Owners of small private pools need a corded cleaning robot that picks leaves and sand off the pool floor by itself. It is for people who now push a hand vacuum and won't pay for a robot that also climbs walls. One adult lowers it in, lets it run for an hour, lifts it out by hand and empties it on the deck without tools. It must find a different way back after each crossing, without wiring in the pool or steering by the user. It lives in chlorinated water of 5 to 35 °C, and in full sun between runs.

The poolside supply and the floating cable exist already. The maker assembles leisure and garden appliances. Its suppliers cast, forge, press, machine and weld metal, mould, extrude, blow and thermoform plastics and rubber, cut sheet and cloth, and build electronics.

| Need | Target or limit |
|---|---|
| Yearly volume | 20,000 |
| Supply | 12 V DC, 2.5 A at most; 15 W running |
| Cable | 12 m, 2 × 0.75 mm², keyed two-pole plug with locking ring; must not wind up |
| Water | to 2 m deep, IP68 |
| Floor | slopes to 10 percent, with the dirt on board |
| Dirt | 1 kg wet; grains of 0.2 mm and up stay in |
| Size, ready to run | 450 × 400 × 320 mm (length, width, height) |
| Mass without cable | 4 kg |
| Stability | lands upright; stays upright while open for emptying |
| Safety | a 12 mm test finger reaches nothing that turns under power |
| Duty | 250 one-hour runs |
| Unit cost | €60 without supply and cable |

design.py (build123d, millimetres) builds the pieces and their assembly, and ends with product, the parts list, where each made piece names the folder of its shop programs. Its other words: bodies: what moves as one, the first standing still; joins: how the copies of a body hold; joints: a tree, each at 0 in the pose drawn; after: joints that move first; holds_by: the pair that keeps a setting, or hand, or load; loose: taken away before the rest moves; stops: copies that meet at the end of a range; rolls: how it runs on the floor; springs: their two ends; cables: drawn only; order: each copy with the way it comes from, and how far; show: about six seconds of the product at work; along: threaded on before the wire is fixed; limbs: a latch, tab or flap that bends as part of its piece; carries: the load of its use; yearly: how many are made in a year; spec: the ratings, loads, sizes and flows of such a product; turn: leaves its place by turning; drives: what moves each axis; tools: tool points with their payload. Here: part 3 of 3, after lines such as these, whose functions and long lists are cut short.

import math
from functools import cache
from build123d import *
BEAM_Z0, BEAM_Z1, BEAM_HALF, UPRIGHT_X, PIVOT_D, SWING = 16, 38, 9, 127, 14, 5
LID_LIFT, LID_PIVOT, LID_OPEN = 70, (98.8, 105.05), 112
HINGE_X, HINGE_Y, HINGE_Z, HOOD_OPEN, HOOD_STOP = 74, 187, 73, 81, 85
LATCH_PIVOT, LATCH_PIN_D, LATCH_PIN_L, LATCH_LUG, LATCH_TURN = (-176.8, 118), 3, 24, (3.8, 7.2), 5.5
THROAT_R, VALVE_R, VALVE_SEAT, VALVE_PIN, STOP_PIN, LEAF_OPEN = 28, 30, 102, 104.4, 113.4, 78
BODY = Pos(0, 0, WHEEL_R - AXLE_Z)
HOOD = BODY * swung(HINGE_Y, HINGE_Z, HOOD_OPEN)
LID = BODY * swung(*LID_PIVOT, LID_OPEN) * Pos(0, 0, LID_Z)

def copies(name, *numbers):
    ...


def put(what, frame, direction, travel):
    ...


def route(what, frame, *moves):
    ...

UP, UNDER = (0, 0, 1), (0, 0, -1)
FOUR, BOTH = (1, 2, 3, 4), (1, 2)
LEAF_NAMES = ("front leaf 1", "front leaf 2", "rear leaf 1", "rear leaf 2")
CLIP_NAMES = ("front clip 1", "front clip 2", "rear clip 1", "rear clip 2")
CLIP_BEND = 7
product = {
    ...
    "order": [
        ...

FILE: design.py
        put(copies("Hinge arm", *BOTH), HOOD, UP, 40), put("Hinge pin-1", BODY, (-1, 0, 0), 60), put("Hinge pin-2", BODY, (1, 0, 0), 60),
        put("@hood", HOOD, UP, 160), put(copies("Arm screw", *FOUR), HOOD, UNDER, 120),
        {"group": "tray", "steps": [{"put": ["Tray-1"]}, put("Spout lip-1", BODY, UNDER, 30), put("Inlet flap-1", BODY, UP, 60), put("Flap strip-1", BODY, UP, 60), put(copies("Strip screw", 1, 2, 3), BODY, UP, 65),
                                    put(copies("Lid clip", *FOUR), BODY, UP, 30)]},
        route(["@tray"], BODY, (0, 0, 80), (0, -380, 0)),
        {"group": "lid", "steps": [{"put": copies("Mesh pane", *FOUR)}, put("Lid frame-1", LID, UNDER, 10)]}, route(["@lid"], BODY, (0, 0, LID_LIFT), (0, -380, 0)),
    ],
    "show": [
        {"move": {"lid.slide": LID_LIFT}, "seconds": 0.3},
        {"move": {"lid.turn": -LID_OPEN, **dict.fromkeys(CLIP_NAMES, CLIP_BEND)}, "seconds": 0.7},
        {"move": {"lid.slide": 0, "latch": LATCH_TURN}, "seconds": 0.3},
        {"move": {"hood": -HOOD_OPEN, **dict.fromkeys(CLIP_NAMES, 0)}, "seconds": 1.1},
        {"move": {"latch": 0, "pump": 360, "inlet flap": 45, "axle swing": -SWING, **dict.fromkeys(LEAF_NAMES[2:], LEAF_OPEN)}, "seconds": 0.4},
        {"move": {"roll": 260, "pump": 2520, "swivel": 60}, "seconds": 1.6, "steady": True},
        {"move": {"pump": 2160, "axle swing": SWING, **dict.fromkeys(LEAF_NAMES[2:], 0), **dict.fromkeys(LEAF_NAMES[:2], LEAF_OPEN)}, "seconds": 0.4},
        {"move": {"roll": 0, "pump": 0, "swivel": -60}, "seconds": 1.6, "steady": True},
    ],
    "carries": [{"on": ["Tray-1"], "newtons": 20}],
    "spec": {"grams": 3500, "volts": 12, "watts": 15, "ip": 68},
}
